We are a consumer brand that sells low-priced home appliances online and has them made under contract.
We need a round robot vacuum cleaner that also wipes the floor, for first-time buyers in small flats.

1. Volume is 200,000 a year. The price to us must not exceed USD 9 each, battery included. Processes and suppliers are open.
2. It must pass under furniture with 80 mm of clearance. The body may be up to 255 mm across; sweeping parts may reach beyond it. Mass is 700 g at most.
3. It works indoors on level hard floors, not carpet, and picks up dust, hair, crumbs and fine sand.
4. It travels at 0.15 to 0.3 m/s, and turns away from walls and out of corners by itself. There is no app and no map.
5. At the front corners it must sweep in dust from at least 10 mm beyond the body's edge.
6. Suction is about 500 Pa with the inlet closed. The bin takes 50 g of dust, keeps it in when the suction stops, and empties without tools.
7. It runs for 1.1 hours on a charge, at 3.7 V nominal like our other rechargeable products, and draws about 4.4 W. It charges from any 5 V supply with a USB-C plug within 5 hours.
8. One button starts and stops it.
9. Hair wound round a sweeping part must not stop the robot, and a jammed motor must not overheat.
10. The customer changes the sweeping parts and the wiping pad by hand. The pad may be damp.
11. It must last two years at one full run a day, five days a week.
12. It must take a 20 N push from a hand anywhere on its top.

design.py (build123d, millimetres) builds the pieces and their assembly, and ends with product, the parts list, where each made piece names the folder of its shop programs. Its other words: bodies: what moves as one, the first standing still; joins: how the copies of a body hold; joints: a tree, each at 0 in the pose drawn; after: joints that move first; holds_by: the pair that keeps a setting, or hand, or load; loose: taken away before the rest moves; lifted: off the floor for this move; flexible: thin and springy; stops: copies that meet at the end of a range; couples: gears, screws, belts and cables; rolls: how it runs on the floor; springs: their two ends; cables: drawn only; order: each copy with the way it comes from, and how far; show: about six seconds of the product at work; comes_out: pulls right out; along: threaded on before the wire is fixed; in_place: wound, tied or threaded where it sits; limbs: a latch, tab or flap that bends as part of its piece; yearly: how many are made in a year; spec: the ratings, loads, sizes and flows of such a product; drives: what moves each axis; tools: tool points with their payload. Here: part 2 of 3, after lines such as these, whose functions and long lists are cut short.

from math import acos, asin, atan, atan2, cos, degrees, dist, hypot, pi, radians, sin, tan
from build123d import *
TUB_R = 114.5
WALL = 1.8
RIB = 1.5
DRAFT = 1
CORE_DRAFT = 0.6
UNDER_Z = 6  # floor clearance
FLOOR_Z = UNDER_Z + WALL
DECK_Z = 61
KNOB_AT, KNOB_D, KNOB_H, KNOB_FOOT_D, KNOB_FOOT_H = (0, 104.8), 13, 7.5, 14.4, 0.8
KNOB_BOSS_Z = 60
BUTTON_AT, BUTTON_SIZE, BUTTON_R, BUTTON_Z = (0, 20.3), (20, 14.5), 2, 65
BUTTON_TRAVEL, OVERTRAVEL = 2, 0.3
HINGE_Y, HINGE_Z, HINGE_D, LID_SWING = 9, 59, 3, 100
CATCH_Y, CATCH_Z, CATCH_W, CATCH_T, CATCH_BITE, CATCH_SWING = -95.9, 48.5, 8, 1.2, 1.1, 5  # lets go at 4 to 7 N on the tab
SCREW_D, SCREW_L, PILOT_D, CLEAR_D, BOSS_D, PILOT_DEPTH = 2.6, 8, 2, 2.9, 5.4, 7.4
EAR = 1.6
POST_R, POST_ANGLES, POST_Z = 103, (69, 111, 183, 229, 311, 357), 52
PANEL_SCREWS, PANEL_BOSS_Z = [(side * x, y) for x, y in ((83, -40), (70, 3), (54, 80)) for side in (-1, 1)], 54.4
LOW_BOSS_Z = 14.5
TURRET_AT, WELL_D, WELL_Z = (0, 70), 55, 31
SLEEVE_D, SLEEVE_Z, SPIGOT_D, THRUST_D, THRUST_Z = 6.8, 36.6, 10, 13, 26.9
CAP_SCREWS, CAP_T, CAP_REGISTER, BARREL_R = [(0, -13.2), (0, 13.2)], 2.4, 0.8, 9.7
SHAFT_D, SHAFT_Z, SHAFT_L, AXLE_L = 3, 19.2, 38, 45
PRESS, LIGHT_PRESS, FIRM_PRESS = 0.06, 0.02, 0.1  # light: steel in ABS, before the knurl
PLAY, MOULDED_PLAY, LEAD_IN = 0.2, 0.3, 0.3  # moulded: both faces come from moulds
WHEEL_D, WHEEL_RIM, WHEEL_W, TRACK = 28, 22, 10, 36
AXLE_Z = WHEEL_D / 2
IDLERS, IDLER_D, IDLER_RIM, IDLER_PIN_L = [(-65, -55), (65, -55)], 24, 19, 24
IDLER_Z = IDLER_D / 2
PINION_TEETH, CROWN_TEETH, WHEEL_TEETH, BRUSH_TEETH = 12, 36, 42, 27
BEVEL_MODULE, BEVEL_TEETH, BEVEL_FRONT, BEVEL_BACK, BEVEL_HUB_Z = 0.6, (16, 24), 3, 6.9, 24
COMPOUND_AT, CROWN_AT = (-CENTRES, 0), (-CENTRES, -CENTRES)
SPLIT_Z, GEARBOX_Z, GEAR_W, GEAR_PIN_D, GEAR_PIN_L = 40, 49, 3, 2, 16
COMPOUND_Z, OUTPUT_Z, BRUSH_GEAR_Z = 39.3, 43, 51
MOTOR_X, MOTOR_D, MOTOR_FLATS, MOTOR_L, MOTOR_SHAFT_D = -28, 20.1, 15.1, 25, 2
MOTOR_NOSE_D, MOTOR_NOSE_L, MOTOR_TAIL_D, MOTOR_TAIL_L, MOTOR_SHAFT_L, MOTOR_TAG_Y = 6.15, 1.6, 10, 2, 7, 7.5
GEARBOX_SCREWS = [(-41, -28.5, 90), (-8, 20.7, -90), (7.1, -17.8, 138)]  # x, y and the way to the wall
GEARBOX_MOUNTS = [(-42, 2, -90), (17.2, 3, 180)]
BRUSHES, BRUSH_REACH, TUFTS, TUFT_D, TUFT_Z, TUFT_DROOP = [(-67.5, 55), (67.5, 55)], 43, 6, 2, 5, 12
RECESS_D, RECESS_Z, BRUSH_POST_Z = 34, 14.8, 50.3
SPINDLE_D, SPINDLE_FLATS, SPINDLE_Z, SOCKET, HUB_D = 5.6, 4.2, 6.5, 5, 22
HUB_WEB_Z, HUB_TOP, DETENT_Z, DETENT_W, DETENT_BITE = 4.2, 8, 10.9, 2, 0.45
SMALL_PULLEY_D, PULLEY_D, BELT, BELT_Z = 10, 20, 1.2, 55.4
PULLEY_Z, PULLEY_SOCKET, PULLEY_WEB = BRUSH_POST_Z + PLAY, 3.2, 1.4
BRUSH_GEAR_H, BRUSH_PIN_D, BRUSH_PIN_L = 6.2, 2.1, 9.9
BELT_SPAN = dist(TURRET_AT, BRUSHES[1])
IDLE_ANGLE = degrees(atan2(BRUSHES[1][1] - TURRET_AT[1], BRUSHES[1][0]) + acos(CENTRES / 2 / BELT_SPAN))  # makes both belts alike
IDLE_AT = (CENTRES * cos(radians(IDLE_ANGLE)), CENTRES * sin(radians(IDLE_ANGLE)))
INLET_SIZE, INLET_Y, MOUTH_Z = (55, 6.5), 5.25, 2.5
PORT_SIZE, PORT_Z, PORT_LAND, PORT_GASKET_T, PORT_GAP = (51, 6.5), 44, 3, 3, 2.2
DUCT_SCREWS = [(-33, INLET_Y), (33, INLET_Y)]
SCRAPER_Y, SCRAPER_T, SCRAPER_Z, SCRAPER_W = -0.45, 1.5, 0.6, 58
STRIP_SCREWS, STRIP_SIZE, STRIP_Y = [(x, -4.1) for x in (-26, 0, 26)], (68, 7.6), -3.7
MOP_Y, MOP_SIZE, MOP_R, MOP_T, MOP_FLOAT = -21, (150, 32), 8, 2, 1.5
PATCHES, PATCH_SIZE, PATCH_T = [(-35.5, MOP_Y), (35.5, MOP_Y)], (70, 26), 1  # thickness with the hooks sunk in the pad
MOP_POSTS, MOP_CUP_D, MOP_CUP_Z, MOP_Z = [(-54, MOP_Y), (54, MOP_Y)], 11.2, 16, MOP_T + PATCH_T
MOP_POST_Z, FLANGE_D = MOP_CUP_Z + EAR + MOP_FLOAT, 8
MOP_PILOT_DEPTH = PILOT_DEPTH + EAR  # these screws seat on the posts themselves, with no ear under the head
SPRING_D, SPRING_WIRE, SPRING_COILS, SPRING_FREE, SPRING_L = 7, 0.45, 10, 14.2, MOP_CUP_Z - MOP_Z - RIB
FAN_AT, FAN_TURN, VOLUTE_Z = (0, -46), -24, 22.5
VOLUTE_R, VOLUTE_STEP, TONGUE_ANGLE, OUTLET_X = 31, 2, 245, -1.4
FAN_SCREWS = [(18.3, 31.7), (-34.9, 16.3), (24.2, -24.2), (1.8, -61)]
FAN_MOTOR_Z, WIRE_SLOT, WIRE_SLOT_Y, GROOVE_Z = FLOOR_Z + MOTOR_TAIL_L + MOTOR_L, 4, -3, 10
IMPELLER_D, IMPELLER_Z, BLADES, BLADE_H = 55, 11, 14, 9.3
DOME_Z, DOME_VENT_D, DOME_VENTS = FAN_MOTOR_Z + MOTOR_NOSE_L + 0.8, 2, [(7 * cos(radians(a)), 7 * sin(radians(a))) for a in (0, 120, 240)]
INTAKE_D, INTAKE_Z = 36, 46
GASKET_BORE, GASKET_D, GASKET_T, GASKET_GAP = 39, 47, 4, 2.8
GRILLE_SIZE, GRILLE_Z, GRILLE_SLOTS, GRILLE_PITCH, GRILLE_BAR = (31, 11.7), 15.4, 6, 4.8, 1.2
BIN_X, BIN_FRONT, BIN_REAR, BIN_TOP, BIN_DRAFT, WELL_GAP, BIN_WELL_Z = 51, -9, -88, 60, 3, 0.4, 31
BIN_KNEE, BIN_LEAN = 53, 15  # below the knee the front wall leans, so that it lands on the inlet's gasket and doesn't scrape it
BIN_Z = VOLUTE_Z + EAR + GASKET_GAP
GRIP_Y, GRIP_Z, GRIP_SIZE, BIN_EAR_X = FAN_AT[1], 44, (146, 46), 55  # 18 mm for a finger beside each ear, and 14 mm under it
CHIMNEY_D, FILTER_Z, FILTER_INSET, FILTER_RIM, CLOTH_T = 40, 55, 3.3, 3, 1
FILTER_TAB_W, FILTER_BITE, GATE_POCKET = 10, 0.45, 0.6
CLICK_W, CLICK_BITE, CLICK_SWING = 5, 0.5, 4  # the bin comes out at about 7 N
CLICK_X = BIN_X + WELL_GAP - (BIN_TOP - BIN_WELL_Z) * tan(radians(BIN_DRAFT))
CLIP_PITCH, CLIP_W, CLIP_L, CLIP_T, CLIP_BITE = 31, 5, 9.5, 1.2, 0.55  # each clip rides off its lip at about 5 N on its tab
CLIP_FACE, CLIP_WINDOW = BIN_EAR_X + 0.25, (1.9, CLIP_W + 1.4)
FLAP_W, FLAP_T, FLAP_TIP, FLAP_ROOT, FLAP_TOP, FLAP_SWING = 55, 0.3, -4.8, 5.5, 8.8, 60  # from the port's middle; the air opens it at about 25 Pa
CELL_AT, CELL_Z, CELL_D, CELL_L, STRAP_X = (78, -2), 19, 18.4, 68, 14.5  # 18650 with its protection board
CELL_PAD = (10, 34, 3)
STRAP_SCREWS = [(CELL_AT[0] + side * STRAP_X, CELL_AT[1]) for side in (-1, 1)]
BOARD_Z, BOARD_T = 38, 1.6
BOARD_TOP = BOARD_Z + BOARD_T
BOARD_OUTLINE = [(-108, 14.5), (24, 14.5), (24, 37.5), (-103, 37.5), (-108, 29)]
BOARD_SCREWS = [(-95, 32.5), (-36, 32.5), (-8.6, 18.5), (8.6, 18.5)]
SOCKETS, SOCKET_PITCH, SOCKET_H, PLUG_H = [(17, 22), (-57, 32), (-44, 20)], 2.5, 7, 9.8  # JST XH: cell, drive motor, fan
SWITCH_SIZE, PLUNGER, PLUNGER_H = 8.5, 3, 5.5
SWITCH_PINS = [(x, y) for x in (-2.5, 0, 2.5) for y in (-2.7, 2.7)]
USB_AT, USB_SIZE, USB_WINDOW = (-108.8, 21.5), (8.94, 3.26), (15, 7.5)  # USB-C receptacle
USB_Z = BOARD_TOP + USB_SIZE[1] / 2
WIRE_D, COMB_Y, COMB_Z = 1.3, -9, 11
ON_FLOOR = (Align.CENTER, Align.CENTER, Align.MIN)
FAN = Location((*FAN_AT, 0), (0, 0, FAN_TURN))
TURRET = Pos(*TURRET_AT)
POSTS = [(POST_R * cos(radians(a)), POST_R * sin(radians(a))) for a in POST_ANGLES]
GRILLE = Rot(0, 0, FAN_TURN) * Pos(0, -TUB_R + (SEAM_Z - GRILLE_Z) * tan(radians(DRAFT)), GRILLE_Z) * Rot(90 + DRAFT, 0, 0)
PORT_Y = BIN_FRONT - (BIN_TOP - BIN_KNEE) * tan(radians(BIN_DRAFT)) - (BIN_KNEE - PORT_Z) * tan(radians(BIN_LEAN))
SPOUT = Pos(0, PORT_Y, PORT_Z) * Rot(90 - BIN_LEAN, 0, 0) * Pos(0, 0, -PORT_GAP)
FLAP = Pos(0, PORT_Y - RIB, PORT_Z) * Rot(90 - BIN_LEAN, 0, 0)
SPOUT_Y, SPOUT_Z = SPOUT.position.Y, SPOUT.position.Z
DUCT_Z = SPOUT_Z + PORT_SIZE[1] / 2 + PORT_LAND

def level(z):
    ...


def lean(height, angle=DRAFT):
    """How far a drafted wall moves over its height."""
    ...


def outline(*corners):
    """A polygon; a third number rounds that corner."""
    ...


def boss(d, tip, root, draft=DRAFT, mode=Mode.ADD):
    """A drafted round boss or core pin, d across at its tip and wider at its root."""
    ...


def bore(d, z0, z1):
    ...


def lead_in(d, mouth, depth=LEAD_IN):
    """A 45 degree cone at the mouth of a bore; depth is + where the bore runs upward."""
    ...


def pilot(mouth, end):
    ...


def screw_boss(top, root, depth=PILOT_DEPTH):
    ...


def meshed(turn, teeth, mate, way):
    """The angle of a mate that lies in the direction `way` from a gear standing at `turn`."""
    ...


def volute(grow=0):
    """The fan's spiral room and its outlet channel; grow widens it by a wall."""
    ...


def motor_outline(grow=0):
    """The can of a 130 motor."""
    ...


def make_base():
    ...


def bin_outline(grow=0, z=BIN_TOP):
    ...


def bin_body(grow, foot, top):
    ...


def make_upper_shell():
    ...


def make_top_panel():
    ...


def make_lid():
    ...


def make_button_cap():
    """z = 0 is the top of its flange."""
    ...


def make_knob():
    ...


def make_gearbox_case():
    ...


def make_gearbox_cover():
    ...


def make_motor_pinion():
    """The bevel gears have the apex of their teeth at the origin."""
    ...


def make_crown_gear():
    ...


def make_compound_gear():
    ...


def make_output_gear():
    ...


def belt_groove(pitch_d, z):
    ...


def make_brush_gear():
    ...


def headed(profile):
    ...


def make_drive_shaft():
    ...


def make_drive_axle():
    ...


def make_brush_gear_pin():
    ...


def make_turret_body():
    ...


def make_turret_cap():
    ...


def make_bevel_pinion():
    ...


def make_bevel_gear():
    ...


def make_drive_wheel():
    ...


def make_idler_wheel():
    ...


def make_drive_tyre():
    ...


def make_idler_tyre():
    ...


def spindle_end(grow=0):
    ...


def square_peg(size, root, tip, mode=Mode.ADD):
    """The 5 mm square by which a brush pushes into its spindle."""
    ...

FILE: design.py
def detent_windows():
    """Through all four walls of the spindle's socket, so that the brush clicks in whichever way it fits."""
    with BuildPart() as windows:
        for x, y in ((1, 0), (0, 1), (-1, 0), (0, -1)):
            with BuildSketch(Plane((x * (SOCKET / 2 - 0.3), y * (SOCKET / 2 - 0.3), DETENT_Z + 0.9), x_dir=(-y, x, 0), z_dir=(x, y, 0))):
                Rectangle(DETENT_W + 0.6, 1.8)
            extrude(amount=25, taper=-DRAFT)
    return windows.part


def make_brush_spindle():
    collar, top = RECESS_Z - PLAY, PULLEY_Z + PULLEY_SOCKET
    with BuildPart() as spindle:
        boss(9.2, SPINDLE_Z, collar)
        boss(SPINDLE_D, PULLEY_Z, collar, CORE_DRAFT)
        extrude(level(PULLEY_Z) * spindle_end(), PULLEY_SOCKET, taper=CORE_DRAFT)
        chamfer(spindle.edges().group_by(Axis.Z)[-1], LEAD_IN)
        square_peg(SOCKET, SPINDLE_Z, SPINDLE_Z + 6.4, Mode.SUBTRACT)
        add(detent_windows(), mode=Mode.SUBTRACT)
        boss(2.8, top - 9, SPINDLE_Z + 6, CORE_DRAFT, Mode.SUBTRACT)
        pilot(top, top - 9)
    return spindle.part


def make_brush_pulley():
    middle, web = BELT_Z - PULLEY_Z, PULLEY_SOCKET + PULLEY_WEB
    with BuildPart() as pulley:
        revolve(Plane.XZ * outline((0, 0), (4, 0), (4.1, PULLEY_SOCKET), (8.2, PULLEY_SOCKET), (8.25, middle - 1.8), (PULLEY_D / 2 + 0.95, middle - 1.8),
                                   (PULLEY_D / 2 + 0.85, middle + 1.8), (8.25, middle + 1.8), (8.15, web), (0, web)), Axis.Z)
        belt_groove(PULLEY_D, middle)
        with BuildSketch(level(web)):  # spokes round the screw's seat
            with PolarLocations(6, 4):
                Rectangle(5, 1.1)
            Circle(4)
            Circle(3, mode=Mode.SUBTRACT)
        extrude(amount=1.7)
        extrude(spindle_end(PLAY), PULLEY_SOCKET, taper=CORE_DRAFT, mode=Mode.SUBTRACT)
        bore(CLEAR_D, 0, web)
    return pulley.part


def tuft_places():
    """Origin on the hub's rim, x along the bristles."""
    return [Rot(0, 0, 360 * k / TUFTS) * Pos(HUB_D / 2, 0, TUFT_Z) * Rot(0, TUFT_DROOP, 0) for k in range(TUFTS)]


def hub_notches():
    """Ways through the hub's rim for the slides that form its barbs."""
    with BuildPart() as notches:
        for side in (-1, 1):
            with BuildSketch(Plane((0, side * 2, (HUB_WEB_Z + DETENT_Z + 0.7) / 2), x_dir=(1, 0, 0), z_dir=(0, side, 0))):
                Rectangle(DETENT_W + 0.4, DETENT_Z + 0.7 - HUB_WEB_Z)
            extrude(amount=28, taper=-DRAFT)
    return notches.part


def brush_hub_blank():
    r, tip, face = HUB_D / 2, SPINDLE_Z + 6, SOCKET / 2 - 0.3
    crest = SOCKET / 2 - 0.05 + DETENT_BITE
    with BuildPart() as peg:  # two sprung prongs that click into the spindle
        square_peg(SOCKET - PLAY, HUB_WEB_Z - 0.5, tip)
        with BuildSketch(level(tip)):
            Rectangle(SOCKET + 2, 2.7)
        extrude(amount=HUB_WEB_Z - tip, taper=CORE_DRAFT, mode=Mode.SUBTRACT)
        barb = extrude(Plane.YZ * outline((face, DETENT_Z - 0.15), (crest, DETENT_Z + 0.5), (crest, DETENT_Z + 0.7), (face, tip)), DETENT_W / 2, both=True, mode=Mode.PRIVATE)
        add([barb, barb.mirror(Plane.XZ)])
    with BuildPart() as hub:
        revolve(Plane.XZ * outline((0, 2.6), (6, 2.6), (6.6, 2), (r - 0.1, 2, 1), (r, HUB_TOP), (7.2, HUB_TOP), (7, HUB_WEB_Z), (0, HUB_WEB_Z)), Axis.Z)
        add(hub_notches(), mode=Mode.SUBTRACT)
        add(peg.part)
        with BuildSketch(level(HUB_WEB_Z)):  # pads on which the spindle seats
            with GridLocations(7.6, 0, 2, 1):
                Rectangle(1.3, 3)
        extrude(amount=SPINDLE_Z - HUB_WEB_Z, taper=DRAFT)
    return hub.part


def make_brush_hub():
    with BuildPart() as hub:
        add(brush_hub_blank())
        with Locations(*tuft_places()):
            with Locations((-1.7, 0, 0)):
                Cylinder(TUFT_D / 2, 5, rotation=(0, 90, 0), mode=Mode.SUBTRACT)
    return hub.part


def make_tuft():
    """As it stands on the floor, which bends its tip up by about 2 mm."""
    length, half = BRUSH_REACH - HUB_D / 2, 0.55
    lift = lean(length, TUFT_DROOP) + half - TUFT_Z / cos(radians(TUFT_DROOP))
    with BuildPart() as bristles:
        with BuildSketch():
            for k in range(-2, 3):
                with Locations(Pos(1, 0.2 * k) * Rot(0, 0, 2.6 * k)):
                    Rectangle(length - 1, 0.7, align=(Align.MIN, Align.CENTER))
        extrude(amount=5, both=True)
        with BuildSketch(Plane.XZ):
            with BuildLine():
                under, over = (TangentArc((0, z), (length, lift + z), tangent=(1, 0)) for z in (-half, half))
                Line(under @ 0, over @ 0)
                Line(under @ 1, over @ 1)
            make_face()
        extrude(amount=10, both=True, mode=Mode.INTERSECT)
    with BuildPart() as tuft:
        with Locations((-0.8, 0, 0)):
            Cylinder((TUFT_D + FIRM_PRESS) / 2, 5, rotation=(0, 90, 0))
        add(bristles.part)
    return tuft.part


def make_belt():
    with BuildPart() as belt:
        with BuildSketch():
            for grow, mode in ((BELT, Mode.ADD), (-BELT, Mode.SUBTRACT)):
                small, large = (SMALL_PULLEY_D + grow) / 2, (PULLEY_D + grow) / 2
                slope = asin((large - small) / BELT_SPAN)
                with BuildLine():
                    first = CenterArc((0, 0), small, 90 + degrees(slope), 180 - 2 * degrees(slope))
                    second = CenterArc((BELT_SPAN, 0), large, -90 - degrees(slope), 180 + 2 * degrees(slope))
                    Line(first @ 1, second @ 0)
                    Line(second @ 1, first @ 0)
                make_face(mode=mode)
        extrude(amount=BELT / 2, both=True)
    return belt.part


# ---------------------------------------------------------------- air path
def duct_width():
    """The drafted sides of the inlet duct, widest at its ears."""
    x = INLET_SIZE[0] / 2 + RIB
    side = [(x - lean(LOW_BOSS_Z - MOUTH_Z, CORE_DRAFT), MOUTH_Z), (x, LOW_BOSS_Z), (x - lean(DUCT_Z - LOW_BOSS_Z, CORE_DRAFT), DUCT_Z)]
    with BuildPart() as sides:
        extrude(Plane.XZ * outline(*side, *[(-x, z) for x, z in side[::-1]]), 40, both=True)
    return sides.part


def duct_bore():
    rear, front, top = INLET_Y - INLET_SIZE[1] / 2 - 0.1, INLET_Y + INLET_SIZE[1] / 2 + 0.1, DUCT_Z - RIB
    draft, x = lean(top - MOUTH_Z, CORE_DRAFT), INLET_SIZE[0] / 2 + 0.1
    with BuildPart() as room:
        extrude(Plane.YZ * outline((rear, MOUTH_Z), (front, MOUTH_Z), (front - draft, top, 4.5), (rear + draft, top)), 40, both=True)
        extrude(Plane.XZ * outline((-x, MOUTH_Z), (x, MOUTH_Z), (x - draft, top), (draft - x, top)), 40, both=True, mode=Mode.INTERSECT)
    return room.part


def duct_port():
    with BuildPart() as port:
        with BuildSketch(Plane.XZ.offset(30)):
            with Locations((0, SPOUT_Z)):
                RectangleRounded(PORT_SIZE[0] + 2 * lean(20), PORT_SIZE[1] + 2 * lean(20), 1.5)
        extrude(amount=-30 - 2.9, taper=DRAFT)
    return port.part


def make_inlet_duct():
    front, rear, sill = INLET_Y + INLET_SIZE[1] / 2 + RIB, INLET_Y - INLET_SIZE[1] / 2 - RIB, 2 * SPOUT_Z - DUCT_Z
    with BuildPart() as duct:
        extrude(Plane.YZ * outline((rear + 0.13, MOUTH_Z), (front - 0.13, MOUTH_Z), (front, LOW_BOSS_Z), (front - 0.38, DUCT_Z, 6),
                                   (SPOUT_Y + lean(DUCT_Z - SPOUT_Z, BIN_LEAN), DUCT_Z), (SPOUT_Y - lean(SPOUT_Z - sill, BIN_LEAN), sill), (rear - 0.24, sill - 0.15)), 40, both=True)
        add(duct_width(), mode=Mode.INTERSECT)
        mouth = outline((INLET_Y - 1.5, MOUTH_Z), (front + 1, MOUTH_Z), (front + 1, UNDER_Z), (INLET_Y + 2, UNDER_Z))  # what passes under the body passes the front wall
        extrude(Plane.YZ * mouth, 40, both=True, mode=Mode.SUBTRACT)
        with BuildSketch(level(LOW_BOSS_Z)):
            with Locations((0, INLET_Y)):
                SlotCenterToCenter(dist(*DUCT_SCREWS), 6.4)
            with Locations(*DUCT_SCREWS):
                Circle(CLEAR_D / 2, mode=Mode.SUBTRACT)
        extrude(amount=EAR)
        add([duct_bore(), duct_port()], mode=Mode.SUBTRACT)
    return duct.part


def make_inlet_gasket():
    with BuildPart() as gasket:
        with BuildSketch():
            RectangleRounded(PORT_SIZE[0] + 2 * PORT_LAND + 0.2, PORT_SIZE[1] + 2 * PORT_LAND + 0.4, 2)
            RectangleRounded(*PORT_SIZE, 1.5, mode=Mode.SUBTRACT)
        extrude(amount=PORT_GASKET_T)
    return gasket.part


def scraper_outline():
    """Blade, and shoulders that rest on the floor of the base; y is the height above the ground."""
    x, top = SCRAPER_W / 2, LOW_BOSS_Z + 0.3
    side = [(x, SCRAPER_Z, 1), (x, FLOOR_Z), (x + 5, FLOOR_Z), (x + 5, top, 1)]
    return [*side, *[(-corner[0], *corner[1:]) for corner in side[::-1]]]


def make_scraper():
    with BuildPart() as scraper:
        extrude(outline(*scraper_outline()), SCRAPER_T)
    return scraper.part


def make_clamp_strip():
    with BuildPart() as strip:
        with BuildSketch():
            with Locations((0, STRIP_Y)):
                RectangleRounded(*STRIP_SIZE, 1.5)
        extrude(amount=EAR, taper=2)
        with Locations(*STRIP_SCREWS):
            bore(CLEAR_D, 0, EAR)
    return strip.part


def make_impeller():
    """z = 0 is the underside of its back plate."""
    r, dome, end = IMPELLER_D / 2, DOME_Z - IMPELLER_Z, FAN_MOTOR_Z + MOTOR_SHAFT_L - IMPELLER_Z
    with BuildPart() as impeller:
        revolve(Plane.XZ * outline((13.2, 0), (r, 0), (r - 0.05, 1.2), (14.35, 1.2, 2.5), (12.75, dome + 1.2, 3), (2.6, dome + 1.2), (2.3, end + 1.2),
                                   (0, end + 1.2), (0, dome), (11.6, dome, 1.8)), Axis.Z)
        bore(MOTOR_SHAFT_D - PRESS, dome, end)  # blind: the motor's shaft stops on its floor
        lead_in(MOTOR_SHAFT_D - PRESS, dome)
        with Locations(*DOME_VENTS):  # they draw cooling air past the motor
            bore(DOME_VENT_D, dome, dome + 1.2)
        with BuildSketch(mode=Mode.PRIVATE) as blade:
            SlotArc(Edge.make_three_point_arc((19, 0), (22.7, -4.3), (24.9, -9.7)), 1.35)
        with BuildSketch(level(1.2)):
            with PolarLocations(0, BLADES):
                add(blade.sketch)
        extrude(amount=BLADE_H, taper=DRAFT)
    return impeller.part


def make_fan_cover():
    """z = 0 is the top of the spiral wall."""
    top, r = INTAKE_Z - VOLUTE_Z, INTAKE_D / 2
    with BuildPart() as cover:
        with BuildSketch():
            add(volute(1.2))
            with Locations(*FAN_SCREWS):
                Circle(BOSS_D / 2 + 0.4)
                Circle(CLEAR_D / 2, mode=Mode.SUBTRACT)
            with Locations(FAN.inverse()):
                Circle(TUB_R - WALL - 0.9, mode=Mode.INTERSECT)
        extrude(amount=EAR)
        stop, seat = GASKET_D / 2 + 0.5, EAR + GASKET_GAP  # the bin stands on this ring, round its gasket
        revolve(Plane.XZ * outline((stop, 1), (stop + 1.3, 1), (stop + 1.2, seat), (stop + 0.1, seat)), Axis.Z)
        revolve(Plane.XZ * outline((0, 1), (r + 1.4, 1), (r + 1.4 - lean(top), top, 1.2), (0, top)), Axis.Z)  # tower over the motor, inside the bin's chimney
        boss(INTAKE_D - 2 * lean(top - RIB), top - RIB, 0, mode=Mode.SUBTRACT)
        with BuildSketch(mode=Mode.PRIVATE) as spoke:
            SlotArc(Edge.make_three_point_arc((3, 0), (10.6, 4.2), (13.6, 12.4)), 1.2)
        with BuildSketch(level(top - RIB)):  # intake with its guard
            Circle(r - 0.9)
            Circle(5, mode=Mode.SUBTRACT)
            with PolarLocations(0, 8):
                add(spoke.sketch, mode=Mode.SUBTRACT)
        extrude(amount=RIB, mode=Mode.SUBTRACT)
        with BuildSketch():  # tongue that closes the wires' slot
            with Locations((-VOLUTE_R - 2.5 * VOLUTE_STEP - 0.5, WIRE_SLOT_Y)):
                Rectangle(1.35, WIRE_SLOT + 0.1)
        extrude(amount=GROOVE_Z + PLAY - VOLUTE_Z, taper=CORE_DRAFT)
        with BuildSketch():  # legs that keep the grille in its window
            with Locations(FAN.inverse() * Rot(0, 0, FAN_TURN) * Pos(0, -106.85)):
                with GridLocations(GRILLE_SIZE[0], 0, 2, 1):
                    Rectangle(RIB, 4.6)
        extrude(amount=GRILLE_Z - GRILLE_SIZE[1] / 2 - VOLUTE_Z, taper=CORE_DRAFT)
    return cover.part


def make_intake_gasket():
    with BuildPart() as gasket:
        Cylinder(GASKET_D / 2, GASKET_T, align=ON_FLOOR)
        bore(GASKET_BORE, 0, GASKET_T)
    return gasket.part


def make_exhaust_grille():
    """z = 0 is flush with the tub, and z points out."""
    back, r = -4.6, TUB_R - 0.7
    with BuildPart() as flange:
        with BuildSketch(level(back)):
            RectangleRounded(GRILLE_SIZE[0] + 2.4, GRILLE_SIZE[1] + 1.6, 2)
        extrude(amount=4, taper=DRAFT)
        with Locations((0, 0, -r)):
            Cylinder(r - WALL - 0.1, 30, rotation=(90, 0, 0), mode=Mode.INTERSECT)
    with BuildPart() as grille:
        with BuildSketch(level(-3.2)):
            RectangleRounded(GRILLE_SIZE[0] - MOULDED_PLAY, GRILLE_SIZE[1] - MOULDED_PLAY, 2)
        extrude(amount=4)
        with Locations((0, 0, -r)):
            Cylinder(r, 30, rotation=(90, 0, 0), mode=Mode.INTERSECT)
        add(flange.part)
        with BuildSketch(level(back)):
            with GridLocations(GRILLE_PITCH, 0, GRILLE_SLOTS, 1):
                RectangleRounded(GRILLE_PITCH - GRILLE_BAR, GRILLE_SIZE[1] - 2.6, 0.8)
        extrude(amount=5, taper=-DRAFT, mode=Mode.SUBTRACT)
    return grille.part


def bin_port():
    with BuildPart() as port:
        with BuildSketch(Plane.XZ.offset(3 - PORT_Y)):
            with Locations((0, PORT_Z)):
                RectangleRounded(*PORT_SIZE, 1.5)
        extrude(amount=-35, taper=-DRAFT)
    return port.part


def clip_places(x):
    return [(side * x, GRIP_Y + end * CLIP_PITCH / 2) for side in (-1, 1) for end in (-1, 1)]


def chimney_bore(mode=Mode.SUBTRACT):
    top = FILTER_Z - CLOTH_T + 0.15
    boss(CHIMNEY_D - 2 * lean(top - BIN_Z), top, BIN_Z, mode=mode)


def make_dust_bin():
    with BuildPart() as bin_:
        add(bin_body(0, BIN_Z, BIN_TOP))
        fillet(bin_.edges().group_by(Axis.Z)[0], 1)
        with BuildSketch(level(BIN_TOP)):  # ears for the fingers to hook under, between the lips for the cover's clips
            with Locations((0, GRIP_Y)):
                RectangleRounded(2 * BIN_EAR_X, CLIP_PITCH + CLIP_W + 5, 1)
        extrude(amount=-EAR, taper=DRAFT)
        with BuildSketch(level(BIN_TOP)):
            with Locations(*clip_places(BIN_EAR_X - EAR / 2)):
                Rectangle(EAR, CLIP_W + 2)
        extrude(amount=-CLIP_L, taper=DRAFT)
        root, crest, crest_z = CLICK_X - 0.8, CLICK_X + CLICK_BITE, BIN_WELL_Z - CLICK_BITE / tan(radians(35))
        profile = outline((root, crest_z - 2.2), (crest, crest_z - 0.3), (crest, crest_z), (root, crest_z + (crest - root) / tan(radians(35))))
        bead = extrude(Plane.XZ.offset(-GRIP_Y) * profile, CLICK_W / 2 - 0.5, both=True, mode=Mode.PRIVATE)  # clicks under the well's tongues
        add([bead, bead.mirror(Plane.YZ)])
        add(bin_body(-RIB, BIN_Z + RIB, BIN_TOP), mode=Mode.SUBTRACT)
        with Locations(FAN_AT):  # chimney, whose rim bites 0.15 into the filter's cloth
            boss(CHIMNEY_D + 2, FILTER_Z - CLOTH_T + 0.15, BIN_Z + 1)
            chimney_bore()
        add(bin_port(), mode=Mode.SUBTRACT)
    return bin_.part


def flap_outline():
    return [(-FLAP_W / 2, FLAP_TIP, 1), (FLAP_W / 2, FLAP_TIP, 1), (FLAP_W / 2, FLAP_TOP, 1), (-FLAP_W / 2, FLAP_TOP, 1)]


def make_bin_flap():
    """Stuck to the bin's wall above FLAP_ROOT; it lies shut on the port when the fan stops."""
    with BuildPart() as flap:
        extrude(outline(*flap_outline()), FLAP_T)
    return flap.part


def filter_windows():
    """Through the cover's spigot, for the two tabs of the filter's frame."""
    with BuildPart() as windows:
        for y, side in ((BIN_FRONT, 1), (BIN_REAR, -1)):
            with BuildSketch(Plane((0, y - side * FILTER_INSET, FILTER_Z + RIB / 2 - 0.05 - BIN_TOP), x_dir=(1, 0, 0), z_dir=(0, side, 0))):
                Rectangle(FILTER_TAB_W + 1, RIB + 0.1)
            extrude(amount=25, taper=-DRAFT)
    return windows.part


def make_bin_cover():
    """z = 0 is the bin's rim."""
    seat, foot = FILTER_Z + RIB - BIN_TOP, BIN_KNEE + 0.2 - BIN_TOP
    with BuildPart() as cover:
        extrude(bin_outline(-RIB - MOULDED_PLAY / 2), foot, taper=BIN_DRAFT)  # spigot, stepped inside to seat the filter
        extrude(level(foot) * bin_outline(0.2 - FILTER_INSET), seat - foot, taper=DRAFT, mode=Mode.SUBTRACT)
        extrude(level(seat) * bin_outline(-FILTER_INSET - 0.8), -seat, taper=DRAFT, mode=Mode.SUBTRACT)
        add(filter_windows(), mode=Mode.SUBTRACT)
        extrude(bin_outline(), RIB, taper=BIN_DRAFT)
        lip = BIN_EAR_X - lean(CLIP_L)
        face, barb, crest, tip = CLIP_FACE, lip - CLIP_BITE, -CLIP_L - CLIP_BITE / tan(radians(40)), -CLIP_L - 2.8
        with BuildSketch():  # four clips with ramped barbs, each under a tab for the thumb
            with Locations(*clip_places(BIN_EAR_X)):
                RectangleRounded(10, CLIP_W + 5.4, 1.5)
        extrude(amount=RIB, taper=DRAFT)
        with BuildSketch():
            with Locations(*clip_places(face - CLIP_WINDOW[0] / 2)):
                Rectangle(*CLIP_WINDOW)
        extrude(amount=RIB, taper=-5, mode=Mode.SUBTRACT)
        with BuildPart(mode=Mode.PRIVATE) as clip:
            extrude(Plane.XZ * outline((face, 0), (lip + 0.25, 0.25 / tan(radians(40)) - CLIP_L), (barb, crest), (barb, crest - 0.4), (face - 0.1, tip),
                                       (face + CLIP_T - 0.2, tip), (face + CLIP_T + 0.05, 0)), CLIP_W, both=True)
            with BuildSketch():
                with Locations((face, 0)):
                    Rectangle(10, CLIP_W)
            extrude(amount=tip, taper=DRAFT, mode=Mode.INTERSECT)
        with Locations((0, GRIP_Y)):
            with GridLocations(0, CLIP_PITCH, 1, 2):
                add([clip.part, clip.part.mirror(Plane.YZ)])
        with Locations(FAN_AT):  # posts that hold the filter down on the chimney
            with PolarLocations(CHIMNEY_D / 2 + 1, 4, 45):
                boss(2, seat, 0)
    return cover.part


def make_filter_frame():
    """z = 0 is the face that carries the cloth."""
    with BuildPart() as frame:
        with BuildSketch():
            with Locations(FAN_AT):
                for angle in (0, 60, 120):
                    Rectangle(3 * BIN_X, 1.6, rotation=angle)
                Circle(CHIMNEY_D / 2 + FILTER_RIM - 0.5)
                Circle(CHIMNEY_D / 2 - 1, mode=Mode.SUBTRACT)
            add(bin_outline(-FILTER_INSET), mode=Mode.INTERSECT)
            add(bin_outline(-FILTER_INSET) - bin_outline(-FILTER_INSET - FILTER_RIM))
            with Locations((BIN_X - FILTER_INSET, FAN_AT[1])):  # keeps the gate's vestige clear of the cover
                Rectangle(2 * GATE_POCKET, 5, mode=Mode.SUBTRACT)
        extrude(amount=RIB)
        for y, side in ((BIN_FRONT, 1), (BIN_REAR, -1)):  # the rim springs in between its spokes, and these tabs click into the cover
            edge, reach = y - side * (FILTER_INSET + 0.1), side * (FILTER_BITE + 0.3)
            extrude(Plane.YZ * outline((edge, 0), (edge + reach, 0), (edge + reach, 0.5), (edge, RIB)), FILTER_TAB_W / 2, both=True)
    return frame.part


def make_filter_cloth():
    """Cut a little full, so that its edge seals in the cover's spigot."""
    with BuildPart() as cloth:
        extrude(bin_outline(0.3 - FILTER_INSET), CLOTH_T)
        with Locations(FAN_AT):
            bore(CHIMNEY_D - 2, 0, CLOTH_T)
    return cloth.part


# ---------------------------------------------------------------- mop
def make_mop_plate():
    with BuildPart() as plate:
        with BuildSketch(level(MOP_Z)):
            with Locations((0, MOP_Y)):
                RectangleRounded(*MOP_SIZE, MOP_R)
        extrude(amount=RIB, taper=DRAFT)
        with Locations(*MOP_POSTS):  # a ring that slides in the base's cup, and a post for the spring and the screw that keeps it in
            boss(MOP_CUP_D - MOULDED_PLAY, UNDER_Z + 3.5, MOP_Z + 1)
            chamfer(plate.edges().group_by(Axis.Z)[-1], LEAD_IN)
            boss(SPRING_D + 1.2, MOP_Z + RIB, UNDER_Z + 3.5, mode=Mode.SUBTRACT)
            screw_boss(MOP_POST_Z, MOP_Z + 1, MOP_PILOT_DEPTH)
            boss(2.8, MOP_POST_Z - MOP_PILOT_DEPTH - RIB, MOP_Z, mode=Mode.SUBTRACT)
    return plate.part


def make_mop_spring():
    with BuildPart() as spring:
        Cylinder(SPRING_D / 2, SPRING_L, align=ON_FLOOR)
        bore(SPRING_D - 2 * SPRING_WIRE, 0, SPRING_L)
    return spring.part


def make_mop_pad():
    with BuildPart() as pad:
        with BuildSketch():
            RectangleRounded(*MOP_SIZE, MOP_R)
        extrude(amount=MOP_T)
    return pad.part


# ---------------------------------------------------------------- electrics
def make_cell_strap():
    """z = 0 is the cell's axis."""
    with BuildPart() as strap:
        with BuildSketch(Plane.XZ):
            Rectangle(2 * STRAP_X + 10, 2 * EAR)
            with Locations((0, -PLAY)):
                Circle(CELL_D / 2 + PLAY + RIB)
                Circle(CELL_D / 2 + PLAY, mode=Mode.SUBTRACT)
        extrude(amount=8, both=True)
        with BuildSketch():
            RectangleRounded(2 * STRAP_X + 7, 12, 3)
        extrude(amount=CELL_D, taper=DRAFT, mode=Mode.INTERSECT)
        with GridLocations(2 * STRAP_X, 0, 2, 1):
            bore(CLEAR_D, 0, EAR)
    return strap.part


def make_cell_pad():
    """Presses the cell up into its strap."""
    with BuildPart() as pad:
        with BuildSketch():
            RectangleRounded(*CELL_PAD[:2], 2)
        extrude(amount=CELL_PAD[2])
    return pad.part


def make_board():
    with BuildPart() as board:
        with BuildSketch():
            add(outline(*BOARD_OUTLINE))
            with Locations(*BOARD_SCREWS):
                Circle(CLEAR_D / 2, mode=Mode.SUBTRACT)
            with Locations(*SOCKETS):
                with GridLocations(SOCKET_PITCH, 0, 2, 1):
                    Circle(0.5, mode=Mode.SUBTRACT)
            with Locations(BUTTON_AT):
                with Locations(*SWITCH_PINS):
                    Circle(0.5, mode=Mode.SUBTRACT)
        extrude(amount=BOARD_T)
    return board.part


# ---------------------------------------------------------------- bought parts
def motor_can(tags, tag_size):
    """Size 130; z = 0 is the front face, and the shaft points to +z."""
    with BuildPart() as motor:
        extrude(motor_outline(), -MOTOR_L)
        boss(MOTOR_NOSE_D, MOTOR_NOSE_L, 0, 0)
        boss(MOTOR_TAIL_D, -MOTOR_L - MOTOR_TAIL_L, -MOTOR_L, 0)
        with Locations(*[(x, y, -MOTOR_L) for x, y in tags]):
            Box(*tag_size)
        bore(MOTOR_SHAFT_D + 0.06, MOTOR_NOSE_L - MOTOR_L, MOTOR_NOSE_L)
    return motor.part


def make_drive_motor():
    return motor_can([(0, -MOTOR_TAG_Y), (0, MOTOR_TAG_Y)], (0.5, 2, 7))


def make_fan_motor():
    return motor_can([(-6.3, WIRE_SLOT_Y + side * SOCKET_PITCH / 2) for side in (-1, 1)], (0.5, 1.4, 3.6))


def motor_shaft():
    with BuildPart() as shaft:
        boss(MOTOR_SHAFT_D, MOTOR_SHAFT_L, MOTOR_NOSE_L - MOTOR_L, 0)
        chamfer(shaft.edges().sort_by(Axis.Z)[-1], 0.2)
    return shaft.part


def make_drive_rotor():
    return motor_shaft()


def make_fan_rotor():
    return motor_shaft()


def make_cell():
    with BuildPart() as cell:
        Cylinder(CELL_D / 2, CELL_L)
        chamfer(cell.edges().filter_by(GeomType.CIRCLE), 0.5)
    return cell.part


def solder_pins(places):
    with Locations(*places):
        boss(0.8, -3, 0, 0)


def make_switch_body():
    with BuildPart() as body:
        Box(SWITCH_SIZE, SWITCH_SIZE, SWITCH_SIZE, align=ON_FLOOR)
        with Locations((0, 0, 1)):
            Box(PLUNGER + 0.1, PLUNGER + 0.1, SWITCH_SIZE, align=ON_FLOOR, mode=Mode.SUBTRACT)
        solder_pins(SWITCH_PINS)
    return body.part


def make_switch_plunger():
    with BuildPart() as plunger:
        with BuildSketch(level(1 + BUTTON_TRAVEL)):
            RectangleRounded(PLUNGER, PLUNGER, 0.43)
        extrude(amount=SWITCH_SIZE + PLUNGER_H - 1 - BUTTON_TRAVEL)
        chamfer(plunger.edges().group_by(Axis.Z)[-1], 0.3)
    return plunger.part


def make_socket():
    with BuildPart() as socket:
        with Locations((0, -0.5, 0)):
            Box(7.4, 5.75, SOCKET_H, align=ON_FLOOR)
        with Locations((0, -0.5, 2)):
            Box(5.8, 4.2, SOCKET_H, align=ON_FLOOR, mode=Mode.SUBTRACT)
        with Locations((0, 2, 3)):  # keyway
            Box(2.6, 2, SOCKET_H, align=ON_FLOOR, mode=Mode.SUBTRACT)
        solder_pins([(-SOCKET_PITCH / 2, 0), (SOCKET_PITCH / 2, 0)])
    return socket.part


def make_plug():
    with BuildPart() as plug:
        with Locations((0, -0.5, 2)):
            Box(5.8 + 0.04, 4.2 + 0.04, PLUG_H - 2, align=ON_FLOOR)
        with Locations((0, 1.8, 3.2)):  # key
            Box(2.4, 1, PLUG_H - 3.2, align=ON_FLOOR)
        with Locations((0, -0.5, PLUG_H - 1)):
            Box(7.3, 4.2 + 0.04, 1, align=ON_FLOOR)
    return plug.part


def make_usb_socket():
    """The mouth is at x = 0 and faces -x."""
    with BuildPart() as socket:
        with BuildSketch(Plane.YZ):
            SlotOverall(*USB_SIZE)
        extrude(amount=6.8)
        with BuildSketch(Plane.YZ):
            SlotOverall(8.34, 2.56)
            Rectangle(6.7, 0.7, mode=Mode.SUBTRACT)
        extrude(amount=6.2, mode=Mode.SUBTRACT)
    return socket.part


def make_hook_patch():
    with BuildPart() as patch:
        Box(*PATCH_SIZE, PATCH_T, align=ON_FLOOR)
    return patch.part


def dowel(d, length):
    return headed([(0, 0), (d * 0.4, 0), (d / 2, d * 0.1), (d / 2, length - d * 0.1), (d * 0.4, length), (0, length)])


def make_screw():
    r = SCREW_D / 2
    with BuildPart() as screw:
        revolve(Plane.XZ * outline((0, -SCREW_L), (0.25, -SCREW_L), (r, 2.1 - SCREW_L), (r, 0), (2.45, 0), (2.45, 1.25), (1.65, 2.15), (0, 2.15)), Axis.Z)
        with BuildSketch(level(2.15)):
            Rectangle(2.6, 0.6)
            Rectangle(0.6, 2.6)
        extrude(amount=-1.2, mode=Mode.SUBTRACT)
    return screw.part


def make_flange_screw():
    with BuildPart() as screw:
        add(make_screw())
        boss(FLANGE_D, 0.6, 0, 0)
    return screw.part


# ---------------------------------------------------------------- assembly
DOWN, ACROSS = Rot(180, 0, 0), Rot(0, 90, 0)

SCREW_SETS = {
    "gearbox": [TURRET * Pos(x, y, SPLIT_Z + EAR) for x, y, _ in GEARBOX_SCREWS],
    "mount": [TURRET * Pos(x, y, SPLIT_Z) for x, y, _ in GEARBOX_MOUNTS],
    "turret": [TURRET * Pos(x, y, AXLE_Z - CAP_T) * DOWN for x, y in CAP_SCREWS],
    "pulley": [Pos(x, y, PULLEY_Z + PULLEY_SOCKET + PULLEY_WEB) for x, y in BRUSHES],
    "strip": [Pos(x, y, LOW_BOSS_Z + EAR) for x, y in STRIP_SCREWS],
    "duct": [Pos(x, y, LOW_BOSS_Z + EAR) for x, y in DUCT_SCREWS],
    "fan": [FAN * Pos(x, y, VOLUTE_Z + EAR) for x, y in FAN_SCREWS],
    "strap": [Pos(x, y, CELL_Z + EAR) for x, y in STRAP_SCREWS],
    "board": [Pos(x, y, BOARD_TOP) for x, y in BOARD_SCREWS],
    "panel": [Pos(x, y, PANEL_BOSS_Z - EAR) * DOWN for x, y in PANEL_SCREWS],
    "shell": [Pos(x, y, POST_Z - EAR) * DOWN for x, y in POSTS],
    "knob": [Pos(*KNOB_AT, KNOB_BOSS_Z - EAR) * DOWN],
}
CROWN_TURN = 0
COMPOUND_TURN = meshed(CROWN_TURN, PINION_TEETH, WHEEL_TEETH, 90)
OUTPUT_TURN = meshed(COMPOUND_TURN, PINION_TEETH, WHEEL_TEETH, 0)
IDLE_TURN = meshed(0, BRUSH_TEETH, BRUSH_TEETH, IDLE_ANGLE)
MOTOR = TURRET * Pos(MOTOR_X, CROWN_AT[1], SPLIT_Z) * ACROSS
AXLE = TURRET * Pos(0, 0, AXLE_Z)
IDLE_XY = (TURRET_AT[0] + IDLE_AT[0], TURRET_AT[1] + IDLE_AT[1])
BRUSH_PLACES = [Pos(*at) * Rot(0, 0, turn) for at, turn in zip(BRUSHES, (-10, 10))]
BELT_PLACES = [Pos(*a, BELT_Z) * Rot(0, 0, degrees(atan2(b[1] - a[1], b[0] - a[0]))) for a, b in zip((TURRET_AT, IDLE_XY), BRUSHES)]
WHEEL_PLACES = [AXLE * Pos(side * TRACK / 2, 0, 0) * ACROSS for side in (-1, 1)]
IDLER_PLACES = [Pos(x, y, IDLER_Z) * ACROSS for x, y in IDLERS]

if __name__ == "__main__":
    screw, brush_gear, tuft, belt, patch = make_screw(), make_brush_gear(), make_tuft(), make_belt(), make_hook_patch()
    drive_wheel, drive_tyre, idler_wheel, idler_tyre = make_drive_wheel(), make_drive_tyre(), make_idler_wheel(), make_idler_tyre()
    spindle, pulley, brush_hub, socket, plug = make_brush_spindle(), make_brush_pulley(), make_brush_hub(), make_socket(), make_plug()
    gear_pin, idler_pin = dowel(GEAR_PIN_D, GEAR_PIN_L), dowel(SHAFT_D, IDLER_PIN_L)
    mop_spring, flange_screw = make_mop_spring(), make_flange_screw()
    assembly = Compound(children=[
        Location() * make_base(),  # Base-1
        Location() * make_upper_shell(),  # Upper shell-1
        Location() * make_top_panel(),  # Top panel-1
        Location() * make_lid(),  # Lid-1
        Pos(*BUTTON_AT, DECK_Z) * make_button_cap(),  # Button cap-1
        Pos(*KNOB_AT, DECK_Z) * make_knob(),  # Knob-1
        TURRET * make_gearbox_case(),  # Gearbox case-1
        TURRET * make_gearbox_cover(),  # Gearbox cover-1
        MOTOR * make_drive_motor(),  # Drive motor-1
        MOTOR * make_drive_rotor(),  # Drive rotor-1
        TURRET * Pos(*CROWN_AT, SPLIT_Z) * Rot(0, -90, 0) * Rot(0, 0, 180 / PINION_TEETH) * make_motor_pinion(),  # Motor pinion-1
        TURRET * Pos(*CROWN_AT, SPLIT_Z) * Rot(0, 0, CROWN_TURN) * make_crown_gear(),  # Crown gear-1
        TURRET * Pos(*COMPOUND_AT, COMPOUND_Z) * Rot(0, 0, COMPOUND_TURN) * make_compound_gear(),  # Compound gear-1
        TURRET * Pos(0, 0, OUTPUT_Z) * Rot(0, 0, OUTPUT_TURN) * make_output_gear(),  # Output gear-1
        *[TURRET * Pos(*at, WELL_Z + 1) * gear_pin for at in (CROWN_AT, COMPOUND_AT)],  # Gear pin
        TURRET * Pos(0, 0, SHAFT_Z) * make_drive_shaft(),  # Drive shaft-1
        TURRET * Pos(0, 0, BRUSH_GEAR_Z) * brush_gear,  # Brush gear-1
        Pos(*IDLE_XY, BRUSH_GEAR_Z) * Rot(0, 0, IDLE_TURN) * brush_gear,  # Brush gear-2
        Pos(*IDLE_XY, BRUSH_GEAR_Z + BRUSH_GEAR_H + PLAY) * make_brush_gear_pin(),  # Brush gear pin-1
        TURRET * make_turret_body(),  # Turret body-1
        TURRET * make_turret_cap(),  # Turret cap-1
        AXLE * make_bevel_pinion(),  # Bevel pinion-1
        AXLE * Rot(0, -90, 0) * Rot(0, 0, 180 / BEVEL_TEETH[1]) * make_bevel_gear(),  # Bevel gear-1
        AXLE * Pos(-AXLE_L / 2, 0, 0) * ACROSS * make_drive_axle(),  # Drive axle-1
        *[place * drive_wheel for place in WHEEL_PLACES],  # Drive wheel
        *[place * drive_tyre for place in WHEEL_PLACES],  # Drive tyre
        *[place * idler_wheel for place in IDLER_PLACES],  # Idler wheel
        *[place * idler_tyre for place in IDLER_PLACES],  # Idler tyre
        *[place * Pos(0, 0, -IDLER_PIN_L / 2) * idler_pin for place in IDLER_PLACES],  # Idler pin
        *[place * spindle for place in BRUSH_PLACES],  # Brush spindle
        *[place * Pos(0, 0, PULLEY_Z) * pulley for place in BRUSH_PLACES],  # Brush pulley
        *[place * brush_hub for place in BRUSH_PLACES],  # Brush hub
        *[place * root * tuft for place in BRUSH_PLACES for root in tuft_places()],  # Bristle tuft
        *[place * belt for place in BELT_PLACES],  # Belt
        Location() * make_inlet_duct(),  # Inlet duct-1
        SPOUT * make_inlet_gasket(),  # Inlet gasket-1
        Pos(0, SCRAPER_Y + SCRAPER_T / 2, 0) * Rot(90, 0, 0) * make_scraper(),  # Scraper-1
        Pos(0, 0, LOW_BOSS_Z) * make_clamp_strip(),  # Clamp strip-1
        FAN * Pos(0, 0, FAN_MOTOR_Z) * make_fan_motor(),  # Fan motor-1
        FAN * Pos(0, 0, FAN_MOTOR_Z) * make_fan_rotor(),  # Fan rotor-1
        FAN * Pos(0, 0, IMPELLER_Z) * make_impeller(),  # Impeller-1
        FAN * Pos(0, 0, VOLUTE_Z) * make_fan_cover(),  # Fan cover-1
        Pos(*FAN_AT, VOLUTE_Z + EAR) * make_intake_gasket(),  # Intake gasket-1
        GRILLE * make_exhaust_grille(),  # Exhaust grille-1
        Location() * make_dust_bin(),  # Dust bin-1
        Pos(0, 0, BIN_TOP) * make_bin_cover(),  # Bin cover-1
        FLAP * make_bin_flap(),  # Bin flap-1
        Pos(0, 0, FILTER_Z) * make_filter_frame(),  # Filter frame-1
        Pos(0, 0, FILTER_Z - CLOTH_T) * make_filter_cloth(),  # Filter cloth-1
        Pos(*CELL_AT, CELL_Z) * Rot(-90, 0, 0) * make_cell(),  # Battery-1
        Pos(*CELL_AT, FLOOR_Z) * make_cell_pad(),  # Cell pad-1
        Pos(*CELL_AT, CELL_Z) * make_cell_strap(),  # Cell strap-1
        Pos(0, 0, BOARD_Z) * make_board(),  # Board-1
        Pos(*BUTTON_AT, BOARD_TOP) * make_switch_body(),  # Start switch-1
        Pos(*BUTTON_AT, BOARD_TOP) * make_switch_plunger(),  # Switch plunger-1
        Pos(*USB_AT, USB_Z) * make_usb_socket(),  # USB socket-1
        *[Pos(*at, BOARD_TOP) * socket for at in SOCKETS],  # Socket
        *[Pos(*at, BOARD_TOP) * plug for at in SOCKETS],  # Plug
        Location() * make_mop_plate(),  # Mop plate-1
        *[Pos(*at, MOP_Z + RIB) * mop_spring for at in MOP_POSTS],  # Mop spring
        *[Pos(*at, MOP_POST_Z) * flange_screw for at in MOP_POSTS],  # Flange screw
        *[Pos(*at, MOP_T) * patch for at in PATCHES],  # Hook patch
        Pos(0, MOP_Y, 0) * make_mop_pad(),  # Mop pad-1
        *[place * screw for places in SCREW_SETS.values() for place in places],  # Screw
    ])


# ---------------------------------------------------------------- product
def made(name, material, finish):
    return {name: {"folder": name.lower().replace(" ", "_"), "material": material, "finish": finish}}


def copies(name, *numbers):
    return [f"{name}-{n}" for n in numbers]


def screws(group):
    names = [key for key, places in SCREW_SETS.items() for _ in places]
    return [f"Screw-{n}" for n, key in enumerate(names, 1) if key == group]


def put(names, way, travel, **more):
    return {"put": [names] if isinstance(names, str) else names, "from": list(way), "travel": travel, **more}


def hinge(name, at, axis, on="body", **more):
    return {"name": name, "type": "hinge", "on": on, "moves": name, "at": list(at), "axis": list(axis), **more}


def tufts(brush):
    return copies("Bristle tuft", *range(brush * TUFTS + 1, (brush + 1) * TUFTS + 1))


def brush_steps(k):
    ways = [(BRUSH_PLACES[k] * root).x_axis.direction for root in tuft_places()]
    return [{"group": f"brush {k + 1}", "steps": [{"put": [f"Brush hub-{k + 1}"]}, *[put(name, way, 6) for name, way in zip(tufts(k), ways)]]},
            put(f"@brush {k + 1}", BELOW, 20)]


def idler_steps(n):
    return [{"group": f"idler {n}", "steps": [{"put": [f"Idler wheel-{n}"]}, put(f"Idler tyre-{n}", RIGHT, 14), put(f"Idler pin-{n}", RIGHT, 22)]},
            put(f"@idler {n}", BELOW, 25)]


def wire(colour, *points):
    return {"d": WIRE_D, "finish": f"{colour} plastic", "through": [["body", list(at), list(way)] for at, way in points]}


def plug_end(k, side):
    return (SOCKETS[k][0] + side * SOCKET_PITCH / 2, SOCKETS[k][1], BOARD_TOP + PLUG_H), BELOW


def cell_wire(colour, side):
    x, y = CELL_AT[0] + 1.5 * side, CELL_AT[1] + CELL_L / 2
    return wire(colour, ((x, y, CELL_Z + 4), AHEAD), ((x - 3, y + 9 + side, 31), ABOVE), ((56, 33 + 1.5 * side, 46), (-1, -0.3, 0.4)),
                ((SOCKETS[0][0] + 9, SOCKETS[0][1] + 1 + side, 55.5 - side), LEFT), plug_end(0, side))


def drive_wire(colour, side):
    x, y = MOTOR_X - MOTOR_L - 3.5, TURRET_AT[1] + CROWN_AT[1] - side * MOTOR_TAG_Y
    return wire(colour, ((x, y, SPLIT_Z), LEFT), ((x - 3 + side, y - 1, SPLIT_Z + 4), (0, -0.5, 1)), ((x - 2.5 + 1.5 * side, y - 7, 47.5 + side), (0, -1, 0.2 + 0.3 * side)),
                ((SOCKETS[1][0] + side * SOCKET_PITCH / 2, SOCKETS[1][1] + 5, BOARD_TOP + PLUG_H + 5), BACK), plug_end(1, side))


def fan_wire(colour, side):
    inside = [((FAN * Pos(x, WIRE_SLOT_Y + side * SOCKET_PITCH / 2, FLOOR_Z + WIRE_D / 2 + 0.05)).position, -FAN.x_axis.direction) for x in (-6.6, -38.5)]
    x, y = SOCKETS[2][0] + side * SOCKET_PITCH / 2, SOCKETS[2][1]
    return wire(colour, *inside, ((x + 0.7, MOP_Y - 2, COMB_Z - 1), AHEAD), ((x, COMB_Y, COMB_Z), AHEAD), ((x, y - 8, 30), ABOVE), ((x, y - 8, BOARD_TOP + PLUG_H), ABOVE),
                ((x, y - 4, BOARD_TOP + PLUG_H + 4.5), AHEAD), plug_end(2, side))


ABOVE, BELOW, RIGHT, LEFT, AHEAD, BACK = (0, 0, 1), (0, 0, -1), (1, 0, 0), (-1, 0, 0), (0, 1, 0), (0, -1, 0)
BLACK, GREY, WHITE, POM = "#2b2929 plastic", "light grey plastic", "white plastic", "acetal (POM)"
DRIVE_MOTOR = "DC motor 130, 3.7 V 2 W 8000 rpm, with knurled shaft and 100 nF suppression capacitor"
FAN_MOTOR = "DC motor 130, 3.7 V 2.4 W 10000 rpm, carbon brushes, with knurled shaft and 100 nF suppression capacitor"
SWITCH = "latching push switch 8.5 x 8.5, 30 V 0.1 A, with return spring"
CLICKS_OPEN = {"left click": CLICK_SWING, "right click": CLICK_SWING}
SPUR_RATIO, BEVEL_RATIO = WHEEL_TEETH / PINION_TEETH, BEVEL_TEETH[1] / BEVEL_TEETH[0]
DRIVE_RATIO = CROWN_TEETH / PINION_TEETH * SPUR_RATIO ** 2 * BEVEL_RATIO

product = {
    "name": "Round robot vacuum cleaner",
    "yearly": 200000,
    "pieces": {
        **{key: value for material, finish, names in (
            ("ABS", BLACK, ("Base", "Upper shell", "Top panel", "Lid", "Button cap", "Knob", "Gearbox case", "Gearbox cover", "Turret body", "Turret cap",
                            "Drive wheel", "Idler wheel", "Clamp strip", "Fan cover", "Cell strap", "Mop plate")),
            ("ABS", GREY, ("Inlet duct", "Exhaust grille", "Dust bin", "Bin cover", "Filter frame")),
            (POM, WHITE, ("Motor pinion", "Crown gear", "Compound gear", "Output gear", "Brush gear", "Bevel pinion", "Bevel gear")),
            (POM, BLACK, ("Brush spindle", "Brush pulley")),
            ("PP", BLACK, ("Brush hub",)),
            ("PP", WHITE, ("Impeller",)),
            ("cold-heading steel C10C", "zinc steel", ("Drive shaft", "Drive axle", "Brush gear pin")),
            ("rubber", "black rubber", ("Drive tyre", "Idler tyre")),
            ("stainless steel 304", "stainless steel", ("Mop spring",)),
            ("rubber", "light grey rubber", ("Scraper", "Bin flap")),
            ("foam", "black foam", ("Inlet gasket", "Intake gasket", "Cell pad")),
            ("felt", "white felt", ("Filter cloth", "Mop pad")),
            ("FR4", "green", ("Board",)),
        ) for name in names for key, value in made(name, material, finish).items()},
        "Drive motor": {"bought": DRIVE_MOTOR, "material": "steel", "finish": "zinc steel", "grams": 16},
        "Drive rotor": {"bought": DRIVE_MOTOR, "material": "steel", "finish": "steel", "grams": 0.8},
        "Fan motor": {"bought": FAN_MOTOR, "material": "steel", "finish": "zinc steel", "grams": 16},
        "Fan rotor": {"bought": FAN_MOTOR, "material": "steel", "finish": "steel", "grams": 0.8},
        "Start switch": {"bought": SWITCH, "material": "PA6", "finish": "grey plastic", "grams": 0.8},
        "Switch plunger": {"bought": SWITCH, "material": POM, "finish": WHITE, "grams": 0.1},
        "Battery": {"bought": "Li-ion battery 18650, 3.7 V 2.0 Ah, with protection circuit, thermistor and leads", "material": "steel", "finish": "blue plastic", "grams": 44},
        "USB socket": {"bought": "USB-C receptacle, 6 pins, 5 V 3 A", "material": "brass", "finish": "chrome", "grams": 0.6},
        "Socket": {"bought": "JST XH header B2B-XH-A, 2 pins, 3 A", "material": "PA6", "finish": WHITE, "grams": 0.3},
        "Plug": {"bought": "JST XH plug XHP-2 with crimp contacts, 3 A", "material": "PA6", "finish": WHITE, "grams": 0.2},
        "Belt": {"bought": "square rubber belt 1.2 x 1.2 x 174, stretched 7%", "material": "rubber", "finish": "white rubber", "grams": 0.3},
        "Bristle tuft": {"bought": "tuft of nylon bristles 0.2 x 35", "material": "PA6", "finish": "black plastic", "grams": 0.1, "flexible": True},
        "Hook patch": {"bought": "self-adhesive low-profile hook tape 70 x 26", "material": "PA6", "finish": WHITE, "grams": 0.7},
        "Gear pin": {"bought": f"ISO2338 {GEAR_PIN_D}x{GEAR_PIN_L}"},
        "Idler pin": {"bought": f"ISO2338 {SHAFT_D}x{IDLER_PIN_L}"},
        "Screw": {"bought": f"TAPPING {SCREW_D}x{SCREW_L}"},
        "Flange screw": {"bought": f"washer-head thread-forming screw {SCREW_D} x {SCREW_L}, flange {FLANGE_D}", "material": "steel", "finish": "zinc steel", "grams": 0.7,
                         "threads": [{"male": True, "d": SCREW_D, "pitch": -1.17, "from": [0, 0, 0], "to": [0, 0, -SCREW_L]}]},
    },
    "bodies": {
        "body": ["Base-1"],
        "turret": ["Turret body-1", "Turret cap-1", *screws("turret")],
        "drive axle": ["Drive axle-1", "Bevel gear-1", *copies("Drive wheel", 1, 2), *copies("Drive tyre", 1, 2)],
        "drive shaft": ["Drive shaft-1", "Bevel pinion-1", "Output gear-1", "Brush gear-1"],
        "compound gear": ["Compound gear-1"],
        "crown gear": ["Crown gear-1"],
        "drive rotor": ["Drive rotor-1", "Motor pinion-1"],
        "brush gear": ["Brush gear-2"],
        **{f"{side} brush": [f"Brush spindle-{k + 1}", f"Brush pulley-{k + 1}", f"Brush hub-{k + 1}", screws("pulley")[k], *tufts(k)] for k, side in enumerate(("left", "right"))},
        **{f"{side} idler": [f"Idler wheel-{n}", f"Idler tyre-{n}"] for n, side in enumerate(("left", "right"), 1)},
        "fan": ["Fan rotor-1", "Impeller-1"],
        "lid": ["Lid-1"],
        "button": ["Button cap-1", "Switch plunger-1"],
        "bin": ["Dust bin-1", "Bin cover-1", "Bin flap-1", "Filter frame-1", "Filter cloth-1"],
        "mop plate": ["Mop plate-1", *copies("Flange screw", 1, 2), *copies("Hook patch", 1, 2)],
        "mop": ["Mop pad-1"],
    },
    "joins": [
        *[[a, b, "press"] for a, b in (
            # On knurls, which are drawn smooth
            ("Motor pinion-1", "Drive rotor-1"), ("Impeller-1", "Fan rotor-1"), ("Brush gear pin-1", "Gearbox cover-1"),
            ("Output gear-1", "Drive shaft-1"), ("Brush gear-1", "Drive shaft-1"), ("Bevel pinion-1", "Drive shaft-1"),
            ("Bevel gear-1", "Drive axle-1"), ("Drive wheel-1", "Drive axle-1"), ("Drive wheel-2", "Drive axle-1"),
            # Smooth, and shut in by the panel and the gearbox cover
            ("Button cap-1", "Switch plunger-1"), ("Gear pin-1", "Gearbox case-1"), ("Gear pin-2", "Gearbox case-1"))],
        *[[f"{kind} tyre-{n}", f"{kind} wheel-{n}", "press"] for n in (1, 2) for kind in ("Drive", "Idler")],  # stretched on by 3%
        *[[name, f"Brush hub-{k + 1}", "press"] for k in (0, 1) for name in tufts(k)],  # each tuft is folded round a wire staple that bites into its hole
        *[[f"Plug-{n}", f"Socket-{n}", "press"] for n in (1, 2, 3)],  # the contacts and the housing's own detent hold it
        *[[f"Brush hub-{n}", f"Brush spindle-{n}", "snap"] for n in (1, 2)],
        *[[name, "Base-1", "snap"] for name in copies("Idler pin", 1, 2)],
        ["Bin cover-1", "Dust bin-1", "snap"],
        ["Filter frame-1", "Bin cover-1", "snap"],
        *[[name, "Board-1", "solder"] for name in ("Start switch-1", "USB socket-1", *copies("Socket", 1, 2, 3))],
        *[[name, "Mop plate-1", "glue"] for name in copies("Hook patch", 1, 2)],  # self-adhesive, as are the pad, the flap and the gaskets
        ["Cell pad-1", "Base-1", "glue"], ["Bin flap-1", "Dust bin-1", "glue"],
        ["Inlet gasket-1", "Inlet duct-1", "glue"], ["Intake gasket-1", "Fan cover-1", "glue"], ["Filter cloth-1", "Filter frame-1", "glue"],
        ["Fan motor-1", "Base-1", "glue"],  # bedded in its sleeve with an elastic adhesive
    ],
    "joints": [  # all plain bearings but the motors' own are greased holes in the mouldings
        hinge("turret", (*TURRET_AT, THRUST_Z), ABOVE, holds_by="load"),  # the tyres' grip holds it; the drive shaft swings it once a wheel slips
        hinge("drive axle", (*TURRET_AT, AXLE_Z), LEFT, on="turret"),
        hinge("drive shaft", (*TURRET_AT, OUTPUT_Z), ABOVE),
        hinge("compound gear", (TURRET * Pos(*COMPOUND_AT, COMPOUND_Z)).position, ABOVE),
        hinge("crown gear", (TURRET * Pos(*CROWN_AT, SPLIT_Z)).position, ABOVE),
        hinge("drive rotor", MOTOR.position, RIGHT),
        hinge("brush gear", (*IDLE_XY, BRUSH_GEAR_Z), ABOVE),
        *[hinge(f"{side} brush", (*at, RECESS_Z), ABOVE) for side, at in zip(("left", "right"), BRUSHES)],
        *[hinge(f"{side} idler", (*at, IDLER_Z), LEFT) for side, at in zip(("left", "right"), IDLERS)],
        hinge("fan", (*FAN_AT, IMPELLER_Z), ABOVE),
        hinge("lid", (0, HINGE_Y, HINGE_Z), LEFT, range=[0, LID_SWING], after={"catch": CATCH_SWING}, holds_by="hand"),  # shut by its catch, open by its weight past centre
        {"name": "button", "type": "slide", "on": "body", "moves": "button", "at": [*BUTTON_AT, DECK_Z], "axis": list(BELOW), "range": [0, BUTTON_TRAVEL],
         "holds_by": ["Start switch-1", "Switch plunger-1"]},
        {"name": "bin", "type": "slide", "on": "body", "moves": "bin", "at": [*FAN_AT, BIN_Z], "axis": list(ABOVE), "range": [0, 45], "comes_out": True, "holds_by": "hand",
         "after": {"catch": CATCH_SWING, "lid": LID_SWING, **CLICKS_OPEN}},  # at 0 the two clicks hold it down on its gasket
        {"name": "mop plate", "type": "slide", "on": "body", "moves": "mop plate", "at": [0, MOP_Y, MOP_CUP_Z], "axis": list(ABOVE), "range": [-MOP_FLOAT, MOP_FLOAT],
         "holds_by": "load", "lifted": True},  # it rides on the floor, and drops to its screws when the robot is lifted
        {"name": "mop", "type": "slide", "on": "mop plate", "moves": "mop", "at": [0, MOP_Y, MOP_T], "axis": list(BELOW), "range": [0, 20], "loose": True},  # sticks to the hook patches
    ],
    "springs": [{"copy": f"Mop spring-{n}", "from": ["mop plate", [*at, MOP_Z + RIB]], "to": ["body", [*at, MOP_CUP_Z]]} for n, at in enumerate(MOP_POSTS, 1)],
    "limbs": [{"name": "catch", "of": "Lid-1", "box": [[-CATCH_W, CATCH_Y - 3, CATCH_Z - 5], [CATCH_W, CATCH_Y + 2, DECK_Z - 0.2]],
               "at": [0, CATCH_Y - 0.8, DECK_Z], "axis": list(LEFT), "range": [0, CATCH_SWING]},
              {"name": "flap", "of": "Bin flap-1", "box": [[-FLAP_W, FLAP_TIP - 1, -1], [FLAP_W, FLAP_ROOT, 1]],
               "at": list((FLAP * Pos(0, FLAP_ROOT, FLAP_T)).position), "axis": list(LEFT), "range": [0, FLAP_SWING]},
              *[{"name": name, "of": "Upper shell-1", "at": [side * (CLICK_X + 1.3), FAN_AT[1], GRIP_Z - EAR], "axis": [0, -side, 0], "range": [0, CLICK_SWING],
                 "box": [[side * (CLICK_X + 1) - 3, FAN_AT[1] - CLICK_W / 2 - 0.6, BIN_WELL_Z - 1], [side * (CLICK_X + 1) + 3, FAN_AT[1] + CLICK_W / 2 + 0.6, GRIP_Z - EAR - 0.2]]}
                for name, side in zip(CLICKS_OPEN, (-1, 1))]],
